A chip maker's back-end room needs an automatic dicing saw that cuts finished 150 mm silicon wafers into separate chips. One operator loads a wafer on its taped film frame, lines up the streets on an enlarged picture, and starts the run. The saw then cuts all streets both ways under flowing water. It runs two shifts a day at 20 to 25 °C.

It must take standard film frames (outside 228 mm, bore 194 mm), wafers up to 0.675 mm thick on 0.1 mm tape, and hub blades of 55.56 mm with a 19.05 mm bore and 1 mm of edge exposed. The room supplies 230 V at 16 A, air at 5.5 bar, deionised cutting water at 3 bar and cooling water. It takes a 100 mm exhaust hose and a 38 mm drain. The saw is rolled into place and then levelled.

The maker is a small builder of precision machines. It has no steel moulds or press tools, and a few fitters build each machine by hand.

| Target | Limit |
|---|---|
| Yearly number | 80 |
| Output, 5 mm chips cut at 30 mm/s | at least 6 wafers an hour |
| Blade rim speed | at least 100 m/s |
| Power at the blade | at least 1 kW |
| Depth of cut over one wafer | even within 0.05 mm |
| Position of each street | within 0.01 mm |
| Size, covers shut, with cords and hoses at the back | 1,400 wide, 1,150 deep, 1,750 mm high |
| Mass, dry | at most 550 kg |
| Loading height | 750 to 1,000 mm |
| Uneven floor taken up | 15 mm |
| Guarding | covers locked until the blade stands; no single electrical fault starts a drive or frees a cover |

The designer's answer:

**1. What the cut asks for**

The blade must pass through 0.675 mm of silicon and stop inside 0.1 mm of tape. That makes height the hardest dimension in the machine.

- Speed: 40,000 rpm gives π × 0.05556 × 667 = 116 m/s at the rim.
- Torque: 1.2 kW at that speed is 1,200 / 4,190 = 0.29 N m.
- Stroke: the wafer's 150 mm plus about 6.5 mm of blade run-in at each end, or 163 mm.
- Time: 5 mm chips need about 62 strokes. Each takes 5.4 s of cutting and about 1.3 s for lift and return, so a wafer takes 7 minutes.

**2. The wafer moves one way, the blade the other two**

The chuck feeds in X and turns. The spindle steps in Y and sinks in Z from a column behind. The alternative is to stack X and Y under the chuck. The carriage's 286 mm cover flanges would then sweep 286 + 170 = 456 mm, which is more than the whole 434 mm depth of the pan. With X alone, one straight dry opening with a bellows at each end is enough.

X travels 370 mm. It scans the wafer under the microscope, which stands 110 mm left of the blade, then makes the cutting stroke, and finally carries the frame left for loading. Y travels 170 mm, which puts the blade 10 mm beyond each edge of the wafer.

**3. An iron loop from blade to wafer**

Base and column are grey iron GJL-300. A granite slab of the base's outline, 812 × 818 mm and 150 mm thick, would weigh about 290 kg. The ribbed iron base is estimated at 170 kg. Granite would bring the machine to about 600 kg, over the limit.

The base floats on four rubber mounts. With an estimated 329 kg on them, each sinks 807 N / 180 N/mm = 4.5 mm. The welded cabinet below therefore needs no precision.

**4. Spindle on air**

A 25 mm journal runs at 52 m/s. Ball bearings at that speed wear, and their lubricant could reach the wafer. Air films 0.012 mm thick need none, and their drag is only about 40 W.

- Two bronze bushes are bonded into a stainless housing on one mandrel, so they lie in line and keep their bores.
- The motor sits directly on the shaft. Water in a six-turn helix cools it: 300 W into 1.5 L/min is a rise of 3 K.
- The barrel's radius is 29 mm and the blade's is 27.78 mm, so a round barrel would hit the tape. A flat 25 mm below the axis clears the wafer by about 2 mm at full depth.

**5. Chuck and rotary table**

A porous alumina plate, 148 mm across, holds the wafer to within 1 mm of its edge. At 0.7 bar it pulls with 0.07 × 17,200 = 1,200 N. Plain grooves would leave the tape unsupported under some cuts.

The film frame's top lies 1.7 mm below the chuck's top, clear of the blade. A crossed-roller bearing carries the chuck, and a 90:1 worm turns it through 120°, which leaves room for alignment beyond the 90° turn. The bronze wheel is split and sprung against both flanks of the worm, since backlash would turn the streets.

**6. Axes**

| Axis | Drive | Reason |
|---|---|---|
| X | DC servo, screw 16 × 10 | 300 mm/s at 1,800 rpm; the width limit lets the motor sit in line with its screw |
| Y | stepper, ground screw 16 × 5, glass scale | 5 mm / 12,800 microsteps = 0.4 micron |
| Z | stepper on top, ground screw 16 × 4, spring brake | the brake holds 0.5 × 2π / 0.004 = 785 N, about four times the head's estimated weight |

**7. Keeping water in its room**

A 304 pan and bulkhead part the wet room from the drives. The spindle passes through a folded shield, behind which a phenolic plate with a rubber lip rides up and down with the barrel. The lips of the apron's ledges end 8 mm inside the pan's walls. Kerbs 8 mm high surround the base's open cable and hose holes, and a spout at the rear drains the deck behind the cabinet.

**8. Two covers that open differently**

The microscope stands in a notch of the left cover, so a rear-hinged lid would swing into it. The lid hinges at its left edge and opens 146° onto a rubber bumper. The keyboard hangs only 37 mm above the right cover, so the hood cannot swing up. It slides 300 mm forward instead.

Each cover has a spring-locked guard lock with two contacts, one on each channel of a safety relay. The relay frees the locks only when a monitor finds no voltage on the spindle's winding. The monitor reports this by two outputs that test themselves, each on its own input of the relay, since with one alone a single fault could free a cover over a turning blade.

**9. Making 80 a year**

- Base and column: cast from foam patterns, which need no lasting pattern, then relieved and milled. All the base's rail seats are milled in one clamping.
- Cabinet: sawn hollow section and laser-cut plate, welded and coated.
- Bowed covers: polyurethane, cast 4 or 5 mm thick. Folded sheet cannot follow the bowed, rounded front, and steel moulds are ruled out.
- Flat covers, pan and the card cage's sides: laser-cut and folded.
- Spindle and chuck stack: turned or milled, then ground. Chuck rim and porous plate are lapped as one face.
- Mist box and hose adapter: sintered nylon, since their duct turns upward and changes from oblong to round.
- Cards: FR4 boards that plug into one backplane.

**10. Bought parts**

Rails, ball screws, supports, axis motors, couplings, crossed-roller bearing, blade, optics, camera, monitor, valves, guard locks, safety relay, inverter, power supplies, bellows, drag chains, hoses and castors.

**11. Assembly**

1. Weld and coat the cabinet; fit feet, castors, mounts, power gear, valves and card cage.
2. Lower the base. Align the X rails and screw, fit X table and rotary table, then align the Y rails.
3. Fit cable chains, skirt, apron with pan, bellows and chuck, then the bulkhead with shield and sliding plates.
4. Build the spindle clean and clamp it to the column's Z slide. Slide the column in from the rear.
5. Fit guard, blade and microscope.
6. Add console post, rear covers, screen and keyboard, then lid and hood; plumb and wire along the way, and close the cabinet.
7. Square the camera to X, aim the nozzles, calibrate height and cut a test wafer.

**12. Check against the brief**

The model below still lacks the notch cover, the leak sensors and the cooling water's two valves asked for here, and none of them may be missing at its release.

| Target | Verdict |
|---|---|
| 80 a year | to be proved in the shop; no cover or sheet part needs a steel mould or press tool |
| 6 wafers an hour | to be tested; 7 minutes of cutting leave 3 for handling |
| Rim speed 100 m/s | open until the critical speed is measured: 116 m/s with a new blade at 40,000 rpm, but 102 m/s at the 35,000 rpm set until then, and barely 100 m/s there after the 0.4 mm of radial wear at which Z still brings the blade down to the height sensor |
| 1 kW at the blade | to be tested; the motor is designed for 1.2 kW, or 1.05 kW at 35,000 rpm, where about 40 W of air drag leaves 1.01 kW; if it falls short, the winding must give more torque |
| Depth within 0.05 mm | to be tested; four ground heights of 0.005 mm add up to 0.02 mm before bearing and way errors |
| Street within 0.01 mm | to be tested; from 20 to 25 °C the 395 mm of metal between blade and column foot, most of it the spindle's stainless housing, grows by 0.02 to 0.03 mm. How much the base cancels, and how often the cut must be checked under the microscope, has still to be worked out |
| Size | met: about 1,240 × 1,030 × 1,553 mm, or 1,573 mm high with the feet wound right out, not counting the room's own exhaust hose above |
| 550 kg | estimated 480 kg, to be weighed |
| Loading height | met: chuck top at 885 mm, 879 to 905 mm over the feet's range |
| Floor 15 mm | met: the feet have 26 mm of range once the castors lift off |
| Frames, wafers, blades | met: carrier 228 mm with a 194 mm bore, porous plate 148 mm, blade seat 19.04 mm |
| Supply and outlets | met: the loads add up to about 11 A of 16 A; exhaust 100 mm, drain 38 mm |
| Two shifts a day | not shown: 62 strokes × 6 wafers × 16 hours are about 6,000 X cycles a day, for which the lives of bellows, drag chain and cables must be worked out |
| Guarding | not met yet: a hand can reach the blade through the gap round the microscope. Locks, torque-off and standstill signal have two channels each, still to be proved by fault tests |

Weak spots, which I accept where no change is named:

- The shaft's first critical speed is estimated at 45,000 rpm, only an eighth above the 40,000 rpm that the spindle is designed for. It must be measured; until it is shown to lie at least a quarter above that speed, the inverter's top frequency is set to 583 Hz, or 35,000 rpm, which gives that margin on the estimate. If it measures below 1.25 × 35,000 = 43,750 rpm, the shaft must be stiffened, since a lower cap would miss the rim speed.
- Stiffness at the blade is estimated at 8 to 9 N per micron at speed, and 5 at rest.
- On the thickest wafer a blade may wear only about 0.27 mm in radius before its hub touches the silicon. The control must call for a new blade before that.
- The pan's floor is level, so slurry must be rinsed out daily.
- The lid's notch leaves a gap round the microscope. A hand can reach the blade through it, so a folding cover that follows the microscope must close it, with what stays open checked to ISO 13857; the lid must still swing clear. How the cover folds over 170 mm in Y and 30 mm in Z, and how it parts from the lid, has still to be worked out.
- A cooling-water leak runs out behind or under the machine. The flow switch in the return notices only a large one, and nothing shuts the water off. Someone could slip on it, so leak sensors at the deck's spout and at the drain under the water unions must close a valve in the cooling feed and stop the spindle, and a check valve must keep the return from running back. The sensors' seats, the way of their leads to the card cage, the places of both valves and the feed valve's output have still to be worked out.

design.py (build123d, millimetres) builds the pieces and their assembly, and ends with product, the parts list, where each made piece names the folder of its shop programs. Its other words: bodies: what moves as one, the first standing still; joins: how the copies of a body hold; joints: a tree, each at 0 in the pose drawn; stops: copies that meet at the end of a range; loops: pins that close a linkage; couples: gears, screws, belts and cables; order: each copy with the way it comes from, and how far; show: about six seconds of the product at work; along: threaded on before the wire is fixed; slings: cloth or cord fast to two bodies; yearly: how many are made in a year; spec: the ratings, loads, sizes and flows of such a product; drives: what moves each axis; tools: tool points with their payload; unit: two parts of one bought reducer or screw; harnesses: wires and cables with their ends, holds and runs, cut to length; tolerances: datums, sizes and fits that matter, by piece. Part 1 of 13:

FILE: design.py
"""Dicing saw for 150 mm wafers. The chuck feeds in X and turns; the air spindle steps in Y and sinks in Z."""
import functools
import itertools
import math

from build123d import *


X, Y, Z = Vector(1, 0, 0), Vector(0, 1, 0), Vector(0, 0, 1)
ORIGIN = (0, 0, 0)
HOME = Location()  # the datum of the fixed frame members and covers
SITE = Rot(0, 0, 90)  # the machine in the room, its front toward +x. All sizes are in its own axes: X to the operator's right, Y to the rear


def pm(half, middle=0):
    """The two values that lie half to each side of middle."""
    return (middle - half, middle + half)


def row(first, pitch, count):
    return tuple(first + pitch * k for k in range(count))


def grid(xs, ys, zs):
    """All points with these coordinates; each is one number or several."""
    return list(itertools.product(*(v if isinstance(v, tuple) else (v,) for v in (xs, ys, zs))))


def polar(radius, angle):
    return (radius * math.cos(math.radians(angle)), radius * math.sin(math.radians(angle)))


def bolt_circle(d, count, z, start=0):
    return [(*polar(d / 2, angle), z) for angle in row(start, 360 / count, count)]


def round_y(radius, angle, y=0):
    """A point about the y axis; the angle counts from x toward z."""
    x, z = polar(radius, angle)
    return (x, y, z)


def nets(words):
    """The names of nets, where D0..2 stands for D0, D1 and D2."""
    names = []
    for word in words.split():
        start, _, last = word.partition("..")
        stem = start.rstrip("0123456789")
        names += [f"{stem}{k}" for k in range(int(start[len(stem):]), int(last) + 1)] if last else [word]
    return names


def aim(at, way, across=None):
    """The place at a point whose z runs along way, and whose x along across."""
    return Plane(origin=at, z_dir=way, x_dir=across).location


# ---- Main sizes
SEAM_Z = 870  # where lid and hood meet the apron
CHUCK_X, CHUCK_Y, CHUCK_Z = -100, -170, 885  # middle of the chuck's top, under the microscope
BLADE_X, BLADE_Y = 10, -235
BLADE_LIFT, BLADE_WEAR = 30, 0.5  # a new blade over the tape; what Z has beyond that, so that a worn one still reaches tape and height sensor
X_RANGE, Y_RANGE, Z_RANGE, THETA_RANGE = (-130, 240), (-20, 150), (-BLADE_LIFT - BLADE_WEAR, 0), (-15, 105)
BLADE_D, BLADE_BORE, BLADE_T = 55.56, 19.05, 0.04  # hub blade
TAPE_T = 0.1
BLADE_Z = CHUCK_Z + TAPE_T + BLADE_D / 2 + BLADE_LIFT
SHEET, PLATE = 2, 3

# ---- Screws: thread -> pitch, clearance hole, and head (diameter, height, key)
PITCH = {3: 0.5, 4: 0.7, 5: 0.8, 6: 1, 8: 1.25, 10: 1.5, 12: 1.75, 16: 2}
CLEARANCE = {3: 3.4, 3.5: 3.9, 4: 4.5, 5: 5.5, 6: 6.6, 8: 9, 10: 11}
HEADS = {"Cap": {3: (5.5, 3, 2.5), 4: (7, 4, 3), 5: (8.5, 5, 4), 6: (10, 6, 5), 8: (13, 8, 6), 10: (16, 10, 8)},
         "Button": {3: (5.7, 1.65, 2), 4: (7.6, 2.2, 2.5), 5: (9.5, 2.75, 3), 6: (10.5, 3.3, 4)},
         "Tapping": {3.5: (7, 2.6, 2.5)}}
CLINCH = {3: (4.2, 6.3, 1.5), 4: (5.4, 7.9, 2), 6: (8.7, 11, 4)}  # self-clinching nuts: shank, body and its height
STANDARD = {"Cap": "ISO4762 M", "Button": "ISO7380 M", "Tapping": "TAPPING "}
G18_D, G18_PITCH = 9.73, 0.907  # G1/8 pipe thread
FINE = 1  # pitch of the fine threads
FITTING_THREAD, FITTING_L, PORT_DEEP = 5, 17, 7
ELBOW = {6: (13, 13, 21), 4: (9, 9, 16)}  # tube -> body, height of the mouth, and its reach
LEAD_IN, PRESS, SLIP, GLUE = 0.5, -0.02, 0.02, 0.05  # chamfer of a seat; what a hole has over its stock pin or tube
DOWEL_D, DOWEL_L = 5, 16
SEAL_CORD, SEAL_ROOM = 1.5, 1.15  # an O-ring, and the height that it is squeezed to

# ---- Cabinet frame
FRAME_X, FRAME_Y = (-383, 443), (-392, 462)  # over the sills
FRAME_MID = (sum(FRAME_X) / 2, sum(FRAME_Y) / 2)
TUBE, TUBE_WALL, SILL_W = 50, 3, 80
SILL_Z, FLOOR_Z, RAIL_Z, RISER_Z = 118, 168, (533, 593), 643
POST_X = (FRAME_X[0] + SILL_W - TUBE / 2, FRAME_X[1] - SILL_W + TUBE / 2)
POST_Y = (FRAME_Y[0] + SILL_W - TUBE / 2, FRAME_Y[1] - SILL_W + TUBE / 2)
FACE_X, FACE_Y = (POST_X[0] - TUBE / 2, POST_X[1] + TUBE / 2), (POST_Y[0] - TUBE / 2, POST_Y[1] + TUBE / 2)  # outer faces of the posts
ROOM_X, ROOM_Y = (FACE_X[0] + TUBE, FACE_X[1] - TUBE), (FACE_Y[0] + TUBE, FACE_Y[1] - TUBE)
POST_HOLES_Z = (220, 480)
POSTS = [Pos(POST_X[i], POST_Y[k], FLOOR_Z) * Rot(0, 0, 90 * n) for n, (i, k) in enumerate(((0, 0), (1, 0), (1, 1), (0, 1)))]
CAGE_Y, CAGE_OPENING, CAGE_POST_W = 88, 388, 100
BAY_X, BAY_Y = 7, -248  # the valve bay's right side and back
BAY_DRAIN, BAY_DRAIN_D = (-274, -348, FLOOR_Z + PLATE), 18  # through floor and sill
BAY_HOLES, BAY_HOLE_D = grid((-280, -110, -30), BAY_Y, 490), 44  # hoses and cables pass here
CORNER_T, CORNER_L, CASTOR_SET, STUD_TOP = 12, 190, 105, 36  # the feet's studs reach into the sills, and wind 20 up or down
CORNERS = [Pos(x, y, SILL_Z - CORNER_T) * Rot(0, 0, turn) for x in pm(358, FRAME_MID[0]) for y, turn in zip(pm(387, FRAME_MID[1]), (0, 180))]
CASTOR_HOLES = grid(pm(25.75), pm(30.75, CASTOR_SET), -2.5)
PAD_T, MOUNT_D, MOUNT_H, MOUNT_BULGE = 10, 50, 40, 2.3  # a mount is 45 high when free, and is drawn as the base's weight squeezes it
MOUNTS = grid(pm(325), POST_Y, RAIL_Z[1] + PAD_T)

# ---- Cabinet covers
CABINET_X, CABINET_Z = (FRAME_X[0] - SHEET, FRAME_X[1] + SHEET), (100, 645)
FRONT_Y, FRONT_RIM_Y, FRONT_WALL = -436, -393, 5
BAND_Z, BAND_STEP, BAND_BOW = 500, 5, 30
RIBS_X, RIB_Y = row(FRAME_MID[0] - 135, 135, 3), -416  # inside the front cover
GROOVES_Z, GROOVE_W, GROOVE_DEEP, VENT_X = row(180, 25, 4), 11, 3, (183, 330)
RECESS_X, RECESS_Z, RECESS_SIZE, RECESS_DEEP = -320, 433, (96, 174), 24
GAUGE_Z, SWITCH_Z, GAUGE_PLATE_Y, GAUGE_MOUTH = 483, 397, -406, 21
NOTCHES_X, NOTCH_W, NOTCH_DEEP = pm(251, FRAME_MID[0]), 96, 19
LUG_SCREW_Y = -410
LUGS = [Pos(x, FACE_Y[0], z) * Rot(0, turn, 0) for x, turn in zip(POST_X, (180, 0)) for z in POST_HOLES_Z]
STANDOFF_L, PANEL_LIP, PANEL_TOP = SILL_W - TUBE, 20, 638
STANDOFFS = [*[aim(at, -X) for at in grid(FACE_X[0], POST_Y, POST_HOLES_Z)], *[aim(at, Y) for at in grid(POST_X[0], FACE_Y[1], POST_HOLES_Z)]]
DOOR_Y, DOOR_TOP, DOOR_OPEN = (FRAME_Y[0] + 1, 370), 600, 180
HINGE_L, HINGE_W, HINGE_T, HINGE_RISE, HINGE_HOLES = 50, 24, 2, 4.5, (16, 15)  # rise: pin over the seat; holes: from the pin, and to each side
DOOR_PIN = (CABINET_X[1] + HINGE_RISE, DOOR_Y[1] + 1)
DOOR_HINGES = [aim((*DOOR_PIN, z), X, Y) for z in POST_HOLES_Z]
HINGE_BLOCKS, HINGE_BLOCK_GRIP = [Pos(POST_X[1], POST_Y[1], z) for z in POST_HOLES_Z], 8
DOOR_BUMPERS, DOOR_BUMPER_FLOOR = [aim(at, X) for at in grid(CABINET_X[1], FRAME_Y[1] - 13, POST_HOLES_Z)], 3
CATCH = aim((FACE_X[1], CAGE_Y - 229, 546), X, Y)
ACCESS_Y = (POST_Y[0], CAGE_Y - CAGE_OPENING / 2 - CAGE_POST_W + 20)  # the screws of the plate between corner post and cage post
STRIP_X, STRIP_Z = (-328, 294), (577, 666)
UNION_L = 20
SIDE_ELBOW, GUN_ELBOW = aim((CABINET_X[0] - UNION_L, -376, 283), -X, Z), aim((429, 400, CABINET_Z[1] + UNION_L), Z, -Y)
HANDLE_HOLES = 43
DOOR_HANDLE = aim((CABINET_X[1], -130, 400), X, Z)
SPARE_PORT = aim((CABINET_X[0], SIDE_ELBOW.position.Y, 208), -X)
GAUGE, SWITCH = [aim((RECESS_X, GAUGE_PLATE_Y, z), -Y, X) for z in (GAUGE_Z, SWITCH_Z)]
SWITCH_TABS = grid(-18.5, row(-15, 10, 4), -20) + grid(-18.5, 0, -28)  # L and N in, L and N out, and the holding coil, which returns to N out
AIR_GUN = Pos(382, -412, CABINET_Z[1]) * Rot(0, 0, -14)

# ---- Base and ways
BASE_X, BASE_Y = 406, (-360, 458)
BASE_LOW, BASE_TOP, BASE_WALL, BELLY_Z = 655, 690, 14, 560
BELLY_X, BELLY_Y = 285, (-235, 365)
BELLY_CELL = ((2 * BELLY_X - BASE_WALL) / 3, (BELLY_Y[1] - BELLY_Y[0] - BASE_WALL) / 3)  # from rib to rib
EYE_BOLTS = grid(pm(BELLY_X - 11), pm(BELLY_CELL[1] / 2, sum(BELLY_Y) / 2), BASE_TOP)
BOSS_D, X_PILOT = 44, (50, 3)  # the base's four feet; the X motor's seat and its depth
SEAT_Z, SCREW_Z, TABLE_Z, TABLE_T = 730, 715, 760, 15  # rail seats, ball screws, underside of X table and column
WAY_W, BED_END, DATUM_W, DATUM_H = 30, 24, 5, 3  # one rail of each pair lies against a ridge
PAN_SEAT_Z, PAN_SEAT_X = 779, 346
# rails: width, height, waist, hole, counterbore and its depth; blocks: height, gap, width, length, steel length, hole pitches, thread and its depth
RAIL = {20: (20, 17.5, 14.6, 6, 9.5, 8.5), 15: (15, 15, 11, 4.5, 7.5, 5.3)}
BLOCK = {20: (30, 4.6, 44, 77.5, 50.5, (36, 32), 5, 6), 15: (28, 4.3, 34, 61.4, 39.4, (26, 26), 4, 5)}
RAIL_PITCH, STOP_D, STOP_H, STOP_POST_D, BUFFER_H = 60, 28, 26, 18, 8  # an end stop's buffer overhangs the rail's end
X_GAUGE, X_SPREAD, X_RAIL_L, X_THREAD, X_LEAD = 150, 84, 540, 600, 10  # between the rails, between the blocks, lengths, lead
Y_GAUGE, Y_SPREAD, Y_RAIL_L, Y_THREAD, Y_LEAD = 220, 150, 400, 260, 5
Z_GAUGE, Z_SPREAD, Z_RAIL_L, Z_THREAD, Z_LEAD = 110, 140, 240, 250, 4
SUPPORT_RISE, NUT_RISE, MOTOR_SET, COUPLING_SET = 25, 45, 91, 78  # screw over its supports' feet and under the slide; motor and coupling behind its shoulder
Y_PILOT, Z_PILOT, PILOT_PLAY = 38.1, 73, 0.05  # NEMA 23 and 34
NUT_BRACKET_L, NUT_D, NUT_ANGLES = 36, 28, (0, 45, 135, 180, 225, 315)
NUT_HOLES = [(*polar(19, angle), -10) for angle in NUT_ANGLES]
FIXED_HOLES, FREE_HOLES = grid(pm(23), 10, (-21, -8)), grid(pm(23), 10, 0)
SUPPORT_W, FIXED_SPAN, FREE_SPAN, BRAKE_PLATE_T = 60, (-27, -2), pm(10), 12
Y_BRACKET_T, Y_BRACKET_FOOT, X_FLANGE, END_WALL_W = 11, (92, 40), 78, 320
BRAKE_SET = 18  # from the free support's middle to the brake plate
TABLE_SIZE = (150, 200)
FOOT_Y, FOOT_SIZE, FOOT_T = 160, (272, 220), 22  # the column's foot
COLUMN_W, COLUMN_FACE, COLUMN_TOP, COLUMN_WALL = 150, 82, 1410, 12
Z_BLOCKS_Z, Z_NUT_Z, SLIDE_T, SLIDE_W = 1150, 1215, 18, 148
SLIDE_BACK = COLUMN_FACE - BLOCK[15][0]
Z_SCREW_Y = SLIDE_BACK + NUT_RISE
Z_MOTOR_Z, STAND_W = 1467, 84
X_MOTOR_D, X_MOTOR_L, ENCODER_L = 72, 128, 62
CAP_SET, NUT_FLATS = 0.6, 40  # a block's end caps stand back from its flanks
GREASE_NIPPLE_DEEP, GREASE_NIPPLE_Z = 5.5, 8  # DIN 71412 C, M6: its thread's length, and its head over the seat
SENSOR_D, SENSOR_L, SENSOR_GAP, SENSOR_RISE, SENSOR_SET, OVERRUN = 8, 30, 0.8, 16, 5, 3  # rise: over the rail's seat; set: from its face to its bracket


class Way:
    """One linear axis. slide: the middle of the four blocks on the rails' seat, x along the travel; screw: the ball screw's shoulder, z along its thread, y away from the seat."""

    def __init__(self, size, slide, travel, gauge, spread, rail_l, screw, thread_l, nut_at):
        middle, reach = sum(travel) / 2, (spread + BLOCK[size][3] + STOP_D) / 2
        holes = int(rail_l // RAIL_PITCH) + (rail_l % RAIL_PITCH > 14)
        self.size, self.slide, self.screw, self.thread_l, self.rail_l = size, slide, screw, thread_l, rail_l
        self.rails = [slide * Pos(at) for at in grid(middle, pm(gauge / 2), 0)]
        self.rail_holes = row(-RAIL_PITCH * (holes - 1) / 2, RAIL_PITCH, holes)
        self.blocks = [slide * Pos(at) for at in grid(pm(spread / 2), pm(gauge / 2), 0)]
        self.run_on = [middle + rail_l / 2 + BLOCK[size][3] / 2 + 2 - x for x in pm(spread / 2)]  # from the rails' end to each pair of blocks
        self.stops = [slide * Pos(at) for at in grid((travel[0] - reach, travel[1] + reach), -gauge / 2, 0)]
        self.free, self.nut = screw * Pos(0, 0, thread_l + 4), screw * Pos(0, 0, nut_at - NUT_BRACKET_L / 2)
        self.motor, self.coupling = screw * Pos(0, 0, -MOTOR_SET), screw * Pos(0, 0, -COUPLING_SET)
        high, _, wide, length, steel = BLOCK[size][:5]
        self.nipples = [*[slide * aim((fore * (spread / 2 + (length + steel) / 4), side * ((gauge - wide) / 2 + CAP_SET), high - 7), -side * Y, fore * X)
                          for fore in (-1, 1) for side in (-1, 1)], self.nut * aim((0, NUT_FLATS / 2, -5), Y, -Z)]
        self.trips = [end + fore * ((spread + steel) / 2 - OVERRUN) for fore, end in zip((-1, 1), travel)]
        self.flank = (gauge + wide) / 2 + SENSOR_GAP

    def sensor(self, end, side):
        """A home sensor looks at the steel flank of the leading block, just before that end of the travel."""
        return self.slide * aim((self.trips[end], side * self.flank, SENSOR_RISE), -side * Y, side * X)


X_SHOULDER, Y_SHOULDER, Z_SHOULDER, Y_NUT_Y = BASE_X - MOTOR_SET, 308, Z_MOTOR_Z - MOTOR_SET, 122
X_WAY = Way(20, aim((CHUCK_X, CHUCK_Y, SEAT_Z), Z, X), X_RANGE, X_GAUGE, X_SPREAD, X_RAIL_L, aim((X_SHOULDER, CHUCK_Y, SCREW_Z), -X, -Y), X_THREAD, X_SHOULDER - CHUCK_X)
Y_WAY = Way(20, aim((BLADE_X, FOOT_Y, SEAT_Z), Z, Y), Y_RANGE, Y_GAUGE, Y_SPREAD, Y_RAIL_L, aim((BLADE_X, Y_SHOULDER, SCREW_Z), -Y, X), Y_THREAD, Y_SHOULDER - Y_NUT_Y)
Z_WAY = Way(15, aim((BLADE_X, COLUMN_FACE, Z_BLOCKS_Z), -Y, Z), Z_RANGE, Z_GAUGE, Z_SPREAD, Z_RAIL_L, aim((BLADE_X, Z_SCREW_Y, Z_SHOULDER), -Z, X), Z_THREAD, Z_SHOULDER - Z_NUT_Z)
WAYS = (X_WAY, Y_WAY, Z_WAY)
BRAKE = Z_WAY.free * Pos(0, 0, BRAKE_SET)
BRAKE_LEAD = BRAKE * aim((0, 20, 24), Y)
X_SENSOR, Y_SENSOR, Z_SENSOR = X_WAY.sensor(1, 1), Y_WAY.sensor(0, -1), Z_WAY.sensor(1, 1) * Pos(-Z_SPREAD, 0, 0)
SCALE_SIZE, SCALE_HOLES, READER_SIZE, READER_HOLES, READER_GAP = (358, 28.2, 18), (335, 2.8), (56, 16), 40, 1  # glass scale of the Y axis
READER_OFF = -(SCALE_SIZE[1] + READER_SIZE[1]) / 2 - READER_GAP
READER = aim((183, 175, SEAT_Z), Z, -Y)
SCALE = Pos(0, sum(Y_RANGE) / 2, 0) * READER

# ---- Rotary table and chuck, from the top of the X table on the chuck's axis
TABLE = Pos(CHUCK_X, CHUCK_Y, TABLE_Z + TABLE_T)
THETA_W, THETA_H, THETA_SEAT, THETA_ROOM = 132, 66, 50, 36
RING_BORE, RING_PITCH, RING_D, RING_T, RING_CIRCLES, ROLLER_HALF = 55, 85, 120, 15, (65, 105), 4.242  # crossed roller bearing
RING = TABLE * Pos(0, 0, THETA_SEAT)
MODULE, WHEEL_TEETH, WORM_D, WHEEL_T, BACKLASH = 1, 90, 16, 10, 0.08
WORM_Y, WORM_Z, WORM_L, WORM_SPAN = (MODULE * WHEEL_TEETH + WORM_D) / 2, 22, 26, 100
WHEEL_Z, WHEEL_HUB_D, WHEEL_PLAY, WHEEL_END_PLAY = pm(WHEEL_T / 2, WORM_Z), 37, 0.05, 0.15  # the wheel is split, and two springs turn its halves against both flanks of the worm with 1 N m
WHEEL_SPRING_D, WHEEL_SPRING_WIRE, WHEEL_SPRING_L, WHEEL_SPRING_FREE, WHEEL_SPRINGS_X = 5, 0.8, 14, 16, pm(31)
WORM = TABLE * aim((0, WORM_Y, WORM_Z), X, -Y)
THETA_MOTOR_X = 97
WORM_JOURNAL, WORM_SEAT, RING_THREAD, RING_HOLE, RING_RELIEF, RING_SLOT, WHEEL_BORE = 8.005, 19, 20, 9, (15, 1), (3, 1.5), 18  # 8 k5 and 19 H7, for bearings 698
THETA_MOTOR = TABLE * aim((THETA_MOTOR_X, WORM_Y, WORM_Z), -X, -Y)
SUPPORT_Z, CHUCK_SEAT, CHUCK_TOP = 76, 92, CHUCK_Z - TABLE_Z - TABLE_T
THETA_FLANGE_D, CHUCK_FLANGE_D = 78, 184
CHUCK_D, POROUS_D, POROUS_T = 158, 148, 6  # wafer chuck 150
VACUUM_RINGS, VACUUM_GROOVE, LABYRINTH = (64, 44, 24), (3, 1.5), (49, 8, 5)  # radii; width and depth; radius, width and depth
FILM_FRAME_D, FILM_FRAME_BORE, FILM_FRAME_FLATS, FILM_FRAME_T = 228, 194, 212, 1.2  # film frame 150
WAFER_D, WAFER_T, WAFER_FLAT = 150, 0.675, 57.5  # wafer 150
FRAME_DROP, FINGER_NOTCH = 3, (36, 11)  # the frame lies below the chuck's top: it draws the tape tight, and the blade passes over it. A finger gets under each of its flats
FRAME_SEAT, TAPE_D = CHUCK_TOP - FRAME_DROP, 206
MAGNETS, DRAINS, DRAIN_HOLE = bolt_circle(211, 4, FRAME_SEAT - 3, 45), bolt_circle(190, 4, CHUCK_SEAT, 45), 6
FRAME_NOTCHES, NOTCH_R, FRAME_PIN = ((-60.4, 98), (63.5, 96)), 8, (3, 8)
FRAME_PINS = [(x, y - NOTCH_R + FRAME_PIN[0] + 0.2, FRAME_SEAT + FILM_FRAME_T - FRAME_PIN[1]) for x, y in FRAME_NOTCHES]
SPIGOT_D, VACUUM_D, GLAND_PORT, GLAND_BORE, GLAND_GROOVE = 20, 4, (0, -14, 5.5), 12.2, (14.4, 8.5, 10.5)  # the O-ring's groove: diameter, from, to
GLAND_H, GLAND_PILOT = 12.5, 2  # a spigot centres the gland in the X table
THETA_DOWELS = grid(pm(58), 0, -DOWEL_L / 2)
FLAG_D, FLAG_L, FLAG_ROOT = 6, 30, (0, -10, 43)  # a pin in the theta shaft, which its home sensor sees
THETA_SENSOR = TABLE * aim(Vector(FLAG_ROOT) - Y * (FLAG_L + SENSOR_GAP), Y, X)
COVER_GROMMET = (-54, 110, THETA_H)
SENSOR_NUTS = [sensor * Pos(0, 0, -back - 4) for sensor, back in (  # each locks against the back of what its sensor is screwed into
    (X_SENSOR, SENSOR_SET + PLATE), (Y_SENSOR, SENSOR_SET + PLATE), (Z_SENSOR, COLUMN_W / 2 - Z_WAY.flank + PLATE), (THETA_SENSOR, THETA_W / 2 + FLAG_ROOT[1] - FLAG_L - SENSOR_GAP))]
COVER_W, COVER_LOW, FLANGE_W, FOLD, FOLDS = 260, 14, 286, 20, (14, 18)  # water cover and bellows
HEIGHT_SENSOR = (-100, 76, THETA_H + SHEET + PLATE)
GLIDE_SIZE, GLIDE_WALL, STIFFENER_T = (6, 8), 2, 1  # a stiffener in each fold of the bellows rides on the strips that cap the island's rims
ISLAND_X, ISLAND_W, ISLAND_TOP = 370, 210, TABLE.position.Z + THETA_H - FOLD - GLIDE_WALL  # the dry opening in the pan
ISLAND_RIMS = grid(0, pm(ISLAND_W / 2 + 1, CHUCK_Y), 0)
BELLOWS_HOLES = (pm(136.5), (24, 56))
BELLOWS_L = (ISLAND_X + CHUCK_X - TABLE_SIZE[0] / 2, ISLAND_X - CHUCK_X - TABLE_SIZE[0] / 2)
COVER_ENDS = [TABLE * Rot(0, 0, turn) * Pos(TABLE_SIZE[0] / 2, 0, 0) for turn in (180, 0)]
ISLAND_ENDS = [end * Pos(length, 0, 0) for end, length in zip(COVER_ENDS, BELLOWS_L)]
CHUCK = Pos(CHUCK_X, CHUCK_Y, CHUCK_Z)
X_PLUG = aim((BASE_X + X_MOTOR_L + ENCODER_L, CHUCK_Y, SCREW_Z + 9), X, Y)
PLUG_SHELL, PLUG_SHELL_L = aim((0, 0, 56), (0.6, 0.8, 0.5)), 56  # the back shell, in the plug's frame

# ---- Spindle and guard, from the blade's centre, y to the rear
HEAD = Pos(BLADE_X, BLADE_Y, BLADE_Z)
AIR_GAP, THRUST_GAP, ORIFICE_D, THRUST_JET_D, THRUST_R = 0.012, 0.01, 0.4, 0.5, 16  # all jets open straight into the film; a pocket behind them would make it hammer
PLATE_JETS, BUSH_JETS = 8, 16  # the bush's narrower thrust face has more, so that the collar floats midway: 90 N on each side, 14 N a micron
RING_GALLERY, GALLERY_FLOOR, GALLERY_RING_L = pm(3, 2 * THRUST_R), 17, 3  # it feeds the plate's jets: its two diameters, its end, and the ring that shuts it
EXHAUST_L, EXHAUST_D = 3, 4  # the rooms round the front bush's end in which spent air gathers, and the holes by which it leaves
JOURNAL_D, BUSH_D, BUSH_L, BARREL_BORE, COLLAR_D, COLLAR_Y, NECK_D = 25, 38, 60, 35, 40, (20, 28), 24
NOSE_Y, NOSE_D, NOSE_FLAT, SADDLE_Z, SADDLE_END = 9, 58, 25, 27, 39  # the flat under the nose passes over the wafer
FACE_OF_HOUSING, BARREL_END, HOUSING_END, SPINDLE_END, SPINDLE_D = COLLAR_Y[1] + THRUST_GAP, 215, 310, 330, 80
JACKET_D, STATOR_D, STATOR_BORE, STATOR_Y, STATOR_SLOTS, ROTOR_SEAT = 64, 52, 27, (241, 291), 6, 16  # the motor sits close behind the rear bush: first critical speed 45000 rpm
SLOT_SIZE, LINER_T, END_INSULATOR_T, END_TURNS = (6.1, 11.1, 2), 0.25, 1.5, 12  # a slot and its corners; the liners' cuffs pass through the end insulators
JACKET_Y, JACKET_SEALS_Y, WATER_RINGS_Y, WATER_DEEP = 229, (233, 302), (242.5, 292.5), 3  # the sleeve's end, and the middles of its grooves
WATER_RING_W, HELIX_LEAD, HELIX_ROOT, HELIX_FLANK, HELIX_DEEP, HELIX_TURNS = 9, 8, 3, 15, 2.8, 6
HELIX_Y = pm(HELIX_TURNS * HELIX_LEAD / 2, sum(WATER_RINGS_Y) / 2)
TAPER, NOSE_END, NOSE_KEY, KEY_DEEP = ((10, -9), (13, 5)), -17, 4, 4  # a hexagon key holds the shaft while a blade or flange is changed
FLANGE_D, HUB_T, NOSE_THREAD, FLANGE_THREAD, UNDERCUT = 46, 4.7, 8, 18, (3, 0.5)  # undercut: its lands, and its depth
BRUSH_Y, BRUSH_D, TAIL_D, TAIL_ROOM, MOTOR_ROOM, GLAND_THREAD, ORIFICES = 320, 8, 8, 14, 228, (12, 1.5), 8
PORT_R, PORT_ANGLES = 27, (90, 210, 330)  # air, water in, water out
SPINDLE_PORTS, (FEED_WAY, RETURN_WAY) = [round_y(PORT_R, angle, SPINDLE_END) for angle in PORT_ANGLES], [Vector(round_y(1, angle)) for angle in PORT_ANGLES[1:]]
BUSHES_Y, BUSH_ROWS = (FACE_OF_HOUSING, MOTOR_ROOM - BUSH_L), (8, BUSH_L - 8)
BUSH_SEAT_L = BUSH_L + 1  # the front bush does not bottom: it is bonded with its thrust face and the housing's end on one lapping plate
BUSH_LANDS = ((0, BUSH_ROWS[0] - 2), (BUSH_ROWS[0] + 2, BUSH_ROWS[1] - 2), (BUSH_ROWS[1] + 2, BUSH_L))
GROOVES_Y = [y + ring for y in BUSHES_Y for ring in BUSH_ROWS]
GALLERY_D, GALLERY_Z, CROSSINGS_Y = 3, (24, 36), (14.5, GROOVES_Y[-1], HOUSING_END + 6)  # the air's way: over the bushes, and over the motor
AIR_FEEDS = [(0, y, -NOSE_FLAT) for y in GROOVES_Y[:-1]]  # drilled from below, across the bore
AIR_CROSSINGS = [(0, y, d / 2) for y, d in zip(CROSSINGS_Y, (NOSE_D, SPINDLE_D, SPINDLE_D))]
WATER_CROSSINGS = [round_y(SPINDLE_D / 2, PORT_ANGLES[2], y) for y in (WATER_RINGS_Y[0], CROSSINGS_Y[2])]  # the water's way back, from the front of the helix
GALLERY_JOINTS, SEAL_SEAT = [round_y(GALLERY_Z[1], angle, HOUSING_END) for angle in PORT_ANGLES[::2]], 0.75  # air passes from the cover to the housing, and water back; an O-ring's seat is so deep
PLATE_JOINT, PLATE_PIN = (0, FACE_OF_HOUSING, GALLERY_Z[0]), FRAME_PIN
PLATE_PINS = [round_y(24.5, angle, FACE_OF_HOUSING) for angle in (20, 200)]
PURGE_PORT = aim((1 - NOSE_D / 2, CROSSINGS_Y[0], 0), -X, Z)  # clean air for the microscope
CROSS_D, PLUG_D, PLUG_L = 2.5, 4, 2
SPINDLE_LEAD = (0, SPINDLE_END, -19)
HOLDER_W, HOLDER_Y, HOLDER_Z, HOLDER_TOP, SLIT = 112, (BARREL_END, 288), (-50, 62), 115, 2
HOLDER_FACE = SLIDE_BACK - SLIDE_T - BLADE_Y
GUARD_Y, GUARD_ARCH, GUARD_TOP, GUARD_W, GUARD_STEP = (-12, 8.8), 62, 52, 88, 29  # step: where its arm comes down on the spindle
GUARD_FOOT_T, GUARD_LOW, FACE_PLATE_T, FACE_PLATE_PLAY = 12, -8, 9, 0.5  # the face plate reaches as low as the nose's flat
PIVOT_L, PIVOT_THREAD_L, WASHER_SEAT, WASHER_ROOM = 20, 9.5, 13, 0.7  # ISO 7379; the wave washer presses in 0.5 to 0.9
PIVOT, PIVOT_R, PIVOT_D, GUARD_OPEN, STOP_PIN_D, DETECTOR_D = (10, 42), 10, 6, 60, 4, 12
STOP_PIN = Vector(*PIVOT) + Vector(*polar(PIVOT_R + STOP_PIN_D / 2, 90 + GUARD_OPEN)) + Vector(*polar(12, GUARD_OPEN))
NOZZLE_D, NOZZLE_X, NOZZLE_Y, NOZZLE_Z = 3, 38, 7.2, -23.5
NOZZLE_WALL, NOZZLE_BEND, NOZZLE_SEAT_TOP = 0.5, 8, 3.5  # each stem turns and slides in a reamed seat, and a set screw holds it as it is aimed
SIDE_NOZZLE = [(NOZZLE_X, 0, 2), (NOZZLE_X, 0, NOZZLE_Z), (-8, 0, NOZZLE_Z)]
FRONT_NOZZLE = [(-NOZZLE_X, 0, 2), (-NOZZLE_X, 0, -18), (-22, 0, -22)]
DETECTOR_WAY, DETECTOR_SEAT, DETECTOR_FLAT = Vector(round_y(1, 40)), 48, 5.3  # its nut sets it to the blade's wear; a screw on its flat keeps the fork square, and locks it
DETECTOR, DETECTOR_END, GRUB = HEAD * aim(ORIGIN, DETECTOR_WAY, Y), 66, (4, 6)
DETECTOR_GRUB = aim(DETECTOR_WAY * 40 - Y * (DETECTOR_FLAT + GRUB[1]), -Y)

# ---- Microscope, from the blade's centre
SCOPE_X = -110
SCOPE = HEAD * Pos(SCOPE_X, 0, 0)
SCOPE_D, LENS_TUBE_D, SCOPE_BODY_Z, PORT_Z, CAMERA_Z, CAMERA_SIZE = 32, 28, (52, 147), 68, 257, (44, 29, 71)
ARM_T, ARM_W, ARM_FRONT, LUG_LOW = 25, 24, 26, 101
RMS, C_MOUNT, LAMP_THREAD, LIGHT_D = (20.32, 0.706), (25.4, 0.794), 14, 18  # objective and camera threads, with their pitches; the way of the light
TUBE_SEAT, TUBE_SEAT_L, TUBE_NECK = 24, 12, (23, 5)  # a set screw in its neck locks it
MIRROR_SEAT, MIRROR_FLAT, SEAT_PLAY = 15, 6.5, 0.03  # a set screw on the flat of the mirror's mount turns it square and holds it
NOZZLE_GRUBS = [aim((side * (NOZZLE_X + NOZZLE_D / 2 + GRUB[1]), y, GUARD_LOW + 5), side * X) for side, y in ((-1, 0), (1, -NOZZLE_Y), (1, NOZZLE_Y))]
MIRROR_GRUB, TUBE_GRUB = aim((-MIRROR_FLAT - GRUB[1], -10, PORT_Z), -X), aim((-TUBE_NECK[0] / 2 - GRUB[1], 0, SCOPE_BODY_Z[1] - TUBE_SEAT_L / 2), -X)
CAMERA_TOP = SCOPE * Pos(0, 0, CAMERA_Z + CAMERA_SIZE[2])
VIDEO_PLUG, CAMERA_PLUG, VIDEO_PLUG_L, CAMERA_PLUG_L = CAMERA_TOP * Pos(-1, 0, 0), CAMERA_TOP * Pos(14, 0, 0), 26, 45
MIRROR, MIRROR_D = aim((0, 0, PORT_Z), Y - Z, X), 12  # half-silvered: the lamp's light goes down the objective
LAMP_PORT, LAMP_PORT_L, LIGHT_GUIDE_D = SCOPE * aim((0, SCOPE_D / 2, PORT_Z), Y), 12, 3.8
OBJECTIVE_D, LENS_D, SHROUD_Z, SHROUD_FLOOR, PURGE_JET_D = 21, 10, (6, 28), 3, 0.5
SHROUD_PORT, SHROUD_GRUB = aim((0, 20, 12), Y, X), aim((-OBJECTIVE_D / 2 - GRUB[1], 0, 23), -X)
JET_D, JETS_X = 0.8, row(-3, 5, 5)  # the side nozzles' holes, which face the blade
PIPE_D, PIPE_WALL, PIPE_AT, PIPE_Y = 8, 1.5, (-42, 50), (28, HOLDER_Y[0] + 10)  # brings the cutting water through the shield
SPLITTER_W, SPLITTER_Y, SPLITTER_H, OUTLET_Y = 18, (17, 35), 14, 23
HOLDER_PORT = aim((-HOLDER_W / 2, PIPE_Y[1] + 9, PIPE_AT[1]), -X, -Z)
HOLDER_DOWELS = grid(pm(31), HOLDER_FACE - DOWEL_L / 2, 89)
FRONT_PORT, FLAP_PORT, FLAP_CROSSING = (-GUARD_W / 2, 0, 10), (GUARD_W / 2, 0, 6), (NOZZLE_X, GUARD_Y[0], 6)
GALLERY_PLUGS = [aim(at, way) for group, way in ((AIR_CROSSINGS, -Z), (AIR_FEEDS, Z), (WATER_CROSSINGS, -RETURN_WAY), ([FLAP_CROSSING], Y)) for at in group]
GUARD_PIVOT = HEAD * aim((PIVOT[0], NOSE_Y, PIVOT[1]), -Y)
STATOR, STATOR_L = HEAD * aim((0, STATOR_Y[0], 0), Y), STATOR_Y[1] - STATOR_Y[0]
WINDING, LINER_L = STATOR * Pos(0, 0, -END_INSULATOR_T), STATOR_L + 2 * END_INSULATOR_T
SLOT_MIDDLES = [Rot(0, 0, angle) * Pos(18.5, 0, 0) for angle in row(0, 360 / STATOR_SLOTS, STATOR_SLOTS)]

# ---- Upper covers
BODY_X, BODY_FRONT, BOW, BODY_REAR = 415, -446, 27, 7  # half the width; the front at its corners, and how far it bows out
BOW_R = (BODY_X ** 2 + BOW ** 2) / (2 * BOW)
BOW_Y = BODY_FRONT - BOW + BOW_R  # its centre
WALL, DRAFT, EDGE_R, SEAM = 4, 1, 12, 2
LID_TOP, SPLIT_X = 970, -79
LID_NOTCHES = ((-136, -300), (-194, -134))  # round the microscope and round the cheek
GRIP_X, GRIP_TOP, GRIP_DEEP, APRON_LEDGE_Y = (-160, -92), 894, 13, -452
LID_RIBS_X, LID_RIB_H, BULKHEAD_GAP, TRIM_X = (-315, -215), 12, 3, (-395, -250)  # inside the lid; the bulkhead ends below it, and a rubber trim fills the gap
TIER_X, TIER_SET, TIER_FOOT, TIER_TOP = (-74, 394), 15, LID_TOP - 10, 1066  # the hood's upper tier
HUMP_X, HUMP_Y, HUMP_TOP = (-70, 92), (-426, -150), 1166
WINDOW_X, WINDOW_Z, WINDOW_R = (-54, 375), (985, 1044), 4
SIDE_WINDOW_Y, SIDE_WINDOW_Z, PANE_LAP = (-330, -195), (TIER_TOP + 12, HUMP_TOP - 13), 5.5  # in the hump's left wall
SIDE_PANE = Pos(HUMP_X[0] + WALL, 0, TIER_TOP - 20) * Rot(0, DRAFT, 0) * Pos(0, 0, 20 - TIER_TOP)  # that wall's inner face
SKIRT_X, SKIRT_Y, SKIRT_LOW, SKIRT_BEND, FLANK_LOW = BASE_X + SHEET, -382, 668, 8, 641  # the left flank reaches down to the cabinet
SKIRT_FOOT_X, SKIRT_FOOT_Y, SKIRT_FOOT_R, SKIRT_FOOT_PLAY = (-SKIRT_X, -347), (SKIRT_Y + 5, -270), 5, 1
PAN_X, PAN_Y, PAN_FLOOR, PAN_TOP = 398, (-425, BODY_REAR + SHEET), PAN_SEAT_Z + WALL, 845
APRON_HOLE_D = 9  # the pan clamps the apron to the base; wide holes take up how the casting shrinks
BULKHEAD_Y, DRIP_X, DRIP_Y, DRIP_Z = BODY_REAR - PLATE, PAN_X - 10, PAN_Y[0] + 10, 860  # the bulkhead and the lips of the apron's ledges drip inside the pan
DRAIN_AT, DRAIN_D, DRAIN_Z = (-300, -26), 38, 716
SHIELD_X, SHIELD_Y, SHIELD_Z = (-128, 100), -48, (850, 1146)
WIPER_W, WIPER_Z, WIPER_PLAY, PIPE_ROOM = 136, (-66, 101), 0.25, 18  # the plate that shuts the shield's slots, from the spindle's axis; the detector's lead passes over the pipe
WIPER, WIPER_GUIDE = Pos(BLADE_X, SHIELD_Y + SHEET, BLADE_Z), (12, 6, 130)
LIP_T, LIP_W, LIP_BITE, LIP_ROOM = 1.5, 12, 0.3, 1  # the wiper's rubber lip: it is so much smaller than the barrel, and bends in that much room
NICHE_X, NICHE_Y = -72, -22  # behind the microscope the shield steps back, which leaves 25 for a finger at the end of Y
ARM_X, GUIDE_SLOT, CABLE_SLOT = SCOPE_X + 8, (6, PORT_Z - 5), (9, HOLDER_TOP + ARM_T + 11)  # the slots for light guide and camera's cables: width, and end
SHUTTER, SHUTTER_X, SHUTTER_LAP = Pos(BLADE_X, NICHE_Y, BLADE_Z), (SCOPE_X - 12, NICHE_X - BLADE_X - 2.5), 7  # the plate that shuts the arm's slot
SHUTTER_Z, STRIP_W = (GUIDE_SLOT[1] + Z_RANGE[0] - SHUTTER_LAP, CABLE_SLOT[1] - Z_RANGE[0] + SHUTTER_LAP), 5
SHUTTER_MID = (sum(SHUTTER_Z) + Z_RANGE[0]) / 2
SHUTTER_STRIP = SHUTTER * Pos(NICHE_X - BLADE_X - STRIP_W / 2, -PLATE - 2 * WIPER_PLAY - STRIP_W / 2, SHUTTER_MID)
WIPER_GUIDES = [*[WIPER * Rot(0, turn, 0) * Pos(WIPER_W / 2 + WIPER_PLAY, 0, 0) for turn in (180, 0)], SHUTTER * Pos(SHUTTER_X[0] - WIPER_PLAY, 0, SHUTTER_MID) * Rot(0, 0, 180)]
DRIP_TRAY, DRIP_TRAY_W, DRIP_TRAY_H, DRIP_TRAY_T, DRIP_TRAY_Y = Pos(BLADE_X, BULKHEAD_Y, PAN_TOP + 1) * Rot(2, 0, 0), 100, 8, 1, (-8, 146)  # under the barrel, as far as Y draws it back; it falls to the pan
COWL_X, COWL_Y, COWL_TOP = (-98, 118), (BODY_REAR + 1, 460), 1433  # the cover round the column
COWL_SHOULDER = ((-164, 1172), (-140, 1215))
BLIND_X, SLOT_COVER_Y, SLOT_FOLD, SLOT_FOLDS = (BLADE_X - STAND_W / 2 - 5, BLADE_X + STAND_W / 2 + 20), (COWL_Y[0] + SHEET, Z_SCREW_Y - STAND_W / 2), 12, 11  # over the roof's slot
DECK_Z = SEAM_Z - 1
DECK_UNION, REGULATOR_L = aim((-SKIRT_X - UNION_L, 150, 740), -X, -Y), 40  # the cutting water comes in by its regulator
DECK_ELBOW = DECK_UNION * Pos(0, 0, REGULATOR_L)
FLOW_METER, METER_SIZE = aim((-SKIRT_X, 90, 790), -X, Z), (114, 26, 28)  # upright on the deck's left side, in the operator's reach
METER_PORTS = [aim((x, 0, 0), -Z, Y) for x in pm(38)]  # in, out
CHEEK, CHEEK_Y = ((-187, 973), (-130, 973), (-130, 1191), (-187, 1086)), -126
LID_PIN, LID_OPEN = (-BODY_X - HINGE_RISE, SEAM_Z), 146
LID_HINGES_Y = (-380, -70)
LID_LEAVES, LID_FLAPS = [[Pos(LID_PIN[0], y, LID_PIN[1]) * Rot(0, lean, 0) * aim(ORIGIN, -X, -Z) for y in LID_HINGES_Y] for lean in (-DRAFT, DRAFT)]
NUT_PLATES = [leaf * Pos(side * HINGE_HOLES[0], 0, -HINGE_RISE - WALL) for leaves, side in ((LID_LEAVES, 1), (LID_FLAPS, -1)) for leaf in leaves]
REST_X, REST_Y, REST_TOP, REST_LOW, REST_EDGE_R = -496, (-322, -246), 772, (748, 717), 8  # low: at its nose, and at the skirt
REST_PAD_X, REST_PAD_Y = (-485, -444), (-312, -256)
BUMPER_D, BUMPER_H, BUMPER_EDGE_R, BUMPER_STUD = 42, 15, 10, (6, 12)
SLIDES_X, SLIDE_Z, SLIDE_L, HOOD_OPEN = (145, 335), 1034, 400, 300
HOOD_ARMS = [Pos(x, BULKHEAD_Y, SLIDE_Z) for x in SLIDES_X]

SLIDE_Y, SLIDE_HOLES = (-12 - SLIDE_L, -12), (-375, -210, -50)
DUCT_X, DUCT_Y, DUCT_Z = (400, 455), (-235, -160), (992, 1060, 1074, 1108, 1162)
HOSE_D, HOSE_PITCH = 100, 17
HOSE_PATH = ((444, -195, 1162), (443, -193, 1205), (438, -150, 1280), (432, -55, 1380), (431, 0, 1460), (433, 5, 1530))

# ---- Console
CASE_X, CASE_Y, CASE_Z, CASE_STEP = (25, 374), (-145, -120, 150), (1170, 1450), (122, 4)  # y: front, joint, rear
BEZEL_Y, BEZEL_X, BEZEL_Z, BEZEL_FOOT = -170, (43, 370), (1220, 1440), 1189
BEZEL_PLAY = 1.6  # of its lip in the case, which takes up how both castings shrink
BEZEL_RIB_X = 95  # a screw from above holds the side with the stop button
GLASS = ((54, 1428, 4), (54, 1314, 4), (133, 1314, 32), (133, 1229, 4), (363, 1229, 4), (363, 1428, 4))
STOP_BUTTON = aim((88, BEZEL_Y, 1275), -Y, X)
DESK_SIDE = ((-145, 1170), (-145, 1223), (-170, 1223), (-287, 1133), (-287, 1116), (-279, 1103), (-250, 1103))
DESK_PLAN = ((94, -145), (110, -172), (132, -287), (381, -287), (374, -145))
DESK_SLOPE = math.degrees(math.atan2(DESK_SIDE[2][1] - DESK_SIDE[3][1], DESK_SIDE[2][0] - DESK_SIDE[3][0]))
KEYPAD = Pos(262, *DESK_SIDE[2]) * Rot(DESK_SLOPE, 0, 0) * Pos(0, -64, 0)
KEY_PITCH, KEY_RISE, KEY_PLATE, BLUE_BUTTON = 19.05, 8, (178, 86), (-115, 18, 0)
DESK_RIBS_X, DESK_RIB_W, DESK_NOTCH_Y = pm(KEY_PLATE[0] / 2 - 4, KEYPAD.position.X), 12, 16  # two ribs carry the keypad; the left one is notched for the button's lead
DESK_SEATS, DESK_BOSS_D = ((-163, 1205), (CASE_Y[0], 1180)), 12  # where the ribs bear on the bezel, whose four screws hold the desk
KEY_PINS, KEY_PIN_HOLE = ((-3.81, 2.54), (2.54, 5.08)), 1.5  # MX key switch
KEY_PEGS = ((0, 4), (-5.08, 1.7), (5.08, 1.7))  # its centre boss, and the two pegs that hold it square on the board: place and hole
KEYS = grid(row(-3.5 * KEY_PITCH, KEY_PITCH, 8), row(-1.5 * KEY_PITCH, KEY_PITCH, 4), -KEY_RISE)
SHELF_T, POST_FOOT_T, CONSOLE_POST = 6, 10, (250, 70)
MONITOR = Pos(248, BEZEL_Y + 12, CASE_Z[0] + SHELF_T)
BRACKET_X, BRACKET_Y, BRACKET_Z = (-50, 24), -125, (1168, 1430)
ANCHOR_DISC, ANCHOR_DISC_D, ANCHOR_DISC_T = Pos(44, -108, CASE_Z[1]), 68, 6  # disc and pin tie the console's free corner, with the stop button, to the cowl's bracket
ANCHOR_PIN, ANCHOR_PIN_D, ANCHOR_PIN_L = Pos(17, -114, BRACKET_Z[1] + SHEET), 12, CASE_Z[1] - BRACKET_Z[1] - SHEET
STAY_AT, STAY_TOP, STAY_D, STAY_BEND = (225, 5), 1549, 6, 14
LAMP, LAMP_SIZE = Pos(-245, 52, DECK_Z), (146, 225, 137)
LAMP_OUTLET = aim((-20, LAMP_SIZE[1], 96), Y)  # for the light guide
BOARD_T = 1.6
KEY_BOARD = KEYPAD * Pos(0, 0, -KEY_RISE - BOARD_T)
HOSE_COLLAR = Pos(*HOSE_PATH[-1][:2], HOSE_PATH[-1][2] - 11)
STAY_PATH = [(*STAY_AT, CASE_Z[1] - 16), (*STAY_AT, STAY_TOP), *[tuple(HOSE_COLLAR.position - X * (HOSE_D / 2 + out)) for out in (35, 11)]]
# the open lid's round edge lies on the bumper's shoulder: the centres of both
LID_EDGE = Vector(*LID_PIN) + Vector(HINGE_RISE + EDGE_R + (LID_TOP - EDGE_R - SEAM_Z) * math.tan(math.radians(DRAFT)), LID_TOP - EDGE_R - SEAM_Z).rotate(Axis.Z, LID_OPEN)
BUMPER_SHOULDER = LID_EDGE + Vector(*polar(EDGE_R + BUMPER_EDGE_R, -78))
BUMPER_AT = (BUMPER_SHOULDER.X - BUMPER_EDGE_R + BUMPER_D / 2, -278, BUMPER_SHOULDER.Y + BUMPER_EDGE_R - BUMPER_H)
KEY_COLOURS = "baaa aaaw baww wwww awww awww wwww awww".replace(" ", "")  # column by column, from the front: black, amber, white
LOCK_SPAN, LOCK_T, LOCK_SLOT_X, LOCK_TONGUE_W = (-58, 32), 30, -46, 12  # two locks keep lid and hood shut until the spindle rests
LOCK_RELEASE, RELEASE_HOLE = Pos(-36, -3, 0), 8  # in a lock's back: a key reaches it through the bulkhead, from outside the covers
HOOD_LOCK, LID_LOCK_R, LID_LOCK_LEAN = aim((230, BULKHEAD_Y, TIER_TOP - 20), -Y, X), 205, 16
LID_LOCK = Pos(LID_PIN[0], BULKHEAD_Y, LID_PIN[1]) * Rot(0, -LID_LOCK_LEAN, 0) * aim((LID_LOCK_R + LOCK_SLOT_X, 0, 0), -Y, -X)  # its slot lies square to the line from the hinge
LID_TONGUE, LID_TONGUE_FOOT = LID_LOCK * aim((LOCK_SLOT_X - SHEET / 2, -26, LOCK_T / 2), Y, X), 36  # on the lid's boss; z runs down the blade
BEARER_X, BEARER_Z, BEARER_T, DUCT_TAB = (COWL_X[1] + 3, TIER_X[1] - 10), (936, TIER_TOP - 2), 5, 15.5  # the channel that carries hood and mist box
BEARER_GROMMET = Pos(HOOD_LOCK.position.X, 31, BEARER_Z[0])
BATTEN_X = (10, 22)  # from a hood arm

# ---- Card cage, from the middle of its foot on the posts' face: x along the face, y inward
CAGE = Pos(FACE_X[1], CAGE_Y, FLOOR_Z + 4) * Rot(0, 0, 90)
CAGE_W, CAGE_FLANGES, CAGE_H, CAGE_DEEP, CAGE_HOLES_Z = 378, 422, 350, 215, (86, 296)
SLOTS = (*row(-165, 21, 10), *row(64, 33, 4))  # 14 down to 1
CARD_H, CARD_DEEP, CARD_Z, CARD_Y, TONGUE_DEEP, TONGUE_PLAY = 247.65, 172, 92, 3, 9, 0.1
BUS_TONGUE, FIELD_TONGUE = (91, 2.54, 43), (208, 3.96, 12)  # middle, pitch and fingers a side, for card edge sockets of 0.1 and 0.156 inch
CARD_SLOTS, WIRED_SLOTS = (0, 1, 4, 5, 6, 7, 11, 12, 13), {"main logic": 0, "video option": 3, "power logic": 4, "X": 7, "axis option": 10, "T": 11, "Y": 12, "Z": 13}
SLOT_PLACES = [CAGE * aim((x + BOARD_T / 2, CARD_Y, CARD_Z), -X, Z) for x in SLOTS]  # x up the card, y toward the backplane
CARDS = [SLOT_PLACES[k] for k in CARD_SLOTS]
MAIN_LOGIC, VIDEO, POWER_LOGIC, PROCESSOR, MEMORY, SERVO, *STEPPERS = range(len(CARDS))
BUTTONS_X, BUTTON_SIZE, BUTTON_Y = {POWER_LOGIC: 212, PROCESSOR: 212, **dict.fromkeys(STEPPERS, 48)}, (12.7, 9, 7), 6.5  # push buttons at the front edge, by card
PLUNGER_D, PLUNGER_L, PLUNGER_COLLAR = 3, 18, (5, 2)
CARD_BUTTONS = [CARDS[n] * aim((x, BUTTON_Y, BOARD_T + BUTTON_SIZE[2] / 2), -Y, X) for n, x in BUTTONS_X.items()]
LED_ROWS = {POWER_LOGIC: (row(142, 7.62, 8), "rrrrrrrr"), PROCESSOR: (row(56, 11.43, 4), "gggg"),
            MEMORY: (row(31, 13.97, 6), "grgggg"), SERVO: (row(119, 10.16, 5), "sssss")}  # red, green, small red
LED_Y, SERIAL_X, SERIAL_Y, SERIAL_HOLES = 8, {POWER_LOGIC: (55, 110), PROCESSOR: (126,)}, 9.12, 47.04  # D-sub 25
SERIAL_POSTS, SERIAL_RIVET = grid(pm(SERIAL_HOLES / 2), 0, 6.25), [(3, 2), (4.5, 3)]  # the screw posts rivet the shell to the body
SERIAL_SOCKETS = [CARDS[n] * Pos(x, 0, BOARD_T) for n, xs in SERIAL_X.items() for x in xs]
SINK_L, SINK_H, SINK_BASE, SINK_WALL, FIN_T, FIN_GAP, FINS = 45, 24, 4, 5, 1.6, 6, 5
SINK_W, FIN_GAPS_Y = SINK_WALL + FINS * (FIN_GAP + FIN_T), row(-SINK_WALL - FIN_GAP / 2, -FIN_GAP - FIN_T, FINS)
SINK_SEATS = grid(213, (58, 128), BOARD_T)  # on a stepper card: the foot of the wall that carries the chip
SINKS, SINK_CARDS = [CARDS[n] * Pos(at) for n in STEPPERS for at in SINK_SEATS], [n for n in STEPPERS for _ in SINK_SEATS]
CHIP_TAB, CHIP_HOLE_Z, CHIP_ROWS, CHIP_PITCH = 1.6, 19, (9.58, 4.5), 1.7  # TO-220 with 11 leads, upright
GUIDE_FLOOR, CAGE_RAIL_W, CAGE_RAIL_T, CAGE_RAILS_Y = 2, 20, 8, (8, 158)
GUIDE_SEATS = (CARD_Z - GUIDE_FLOOR, CARD_Z + CARD_H + GUIDE_FLOOR + 0.35)
CAGE_RAILS_Z = (GUIDE_SEATS[0] - CAGE_RAIL_T / 2, GUIDE_SEATS[1] + CAGE_RAIL_T / 2)
GUIDE_Y = (CAGE_RAILS_Y[0] - 3, CAGE_RAILS_Y[1] + 8)
EJECTOR_SET, EJECTOR_Y, EJECTOR_PIN, EJECTOR_NOSE = 6.5, 6, (2.4, 6), (8.3, 228)  # the pin from the card's side and front; the nose's radius and angle
EJECTOR_SWING = round(EJECTOR_NOSE[1] - 180 - math.degrees(math.asin((CARD_Y + EJECTOR_Y - GUIDE_Y[0]) / EJECTOR_NOSE[0])), 1)  # until the nose bears on the guide's end
CARD_CORNERS = [place * Pos(x, EJECTOR_Y, BOARD_T / 2) * Rot(0, turn, 0) for place in CARDS for x, turn in ((EJECTOR_SET, 0), (CARD_H - EJECTOR_SET, 180))]
BACKPLANE_Y, BACKPLANE_RAILS_Z, RAIL_HOLE_SET, BACKPLANE_HOLES_X = 191, (102, 260, 340), 6, (-176, -70, 44, 178)
BACKPLANE_HOLES_Z, EAR_HOLES_Z = [(low + RAIL_HOLE_SET, high - RAIL_HOLE_SET) for low, high in itertools.pairwise(BACKPLANE_RAILS_Z)]
SOCKET_SEAT, SOCKET_H, SOCKET_W, SOCKET_ROWS, EAR_T, TAG_L = BACKPLANE_Y - CARD_Y, 15, 9.4, 5.08, 3, 6
# What the wired sockets carry, cable by cable from the lowest tag
FIELD_NETS = {card: {line: nets(cores) for line, cores in lines.items()} for card, lines in {
    "main logic": {"inverter": "REF_10V SPEED COMMON RUN AT_SPEED STOPPED READY +24V", "table": "+24V HEIGHT 0V T_HOME", "homes": "+24V Y_HOME 0V X_HOME",
                   "water": "+24V WATER_OK", "cooling": "+24V COOLING_OK"},
    "power logic": {"bay": "+24V 0V EJECTOR WATER BLOW HOLD AIR_OK CHUCK_OK VACUUM_OK", "column": "+24V BLADE 0V Z_HOME BRAKE+ BRAKE-",
                    "guards": "+24V 0V LID HOOD UNLOCK"},
    "servo": {"motor": "M+ M- +5V 0V ENC_A ENC_B"},
    "stepper": {"scale": "+5V 0V DATA+ DATA- CLOCK+ CLOCK-", "motor": "A+ A- B+ B-"}}.items()}
KEY_NETS, BUTTON_NETS = nets("COLUMN0..7 ROW0..3 START 0V LAMP KEY_24V"), nets("START 0V LAMP KEY_24V")
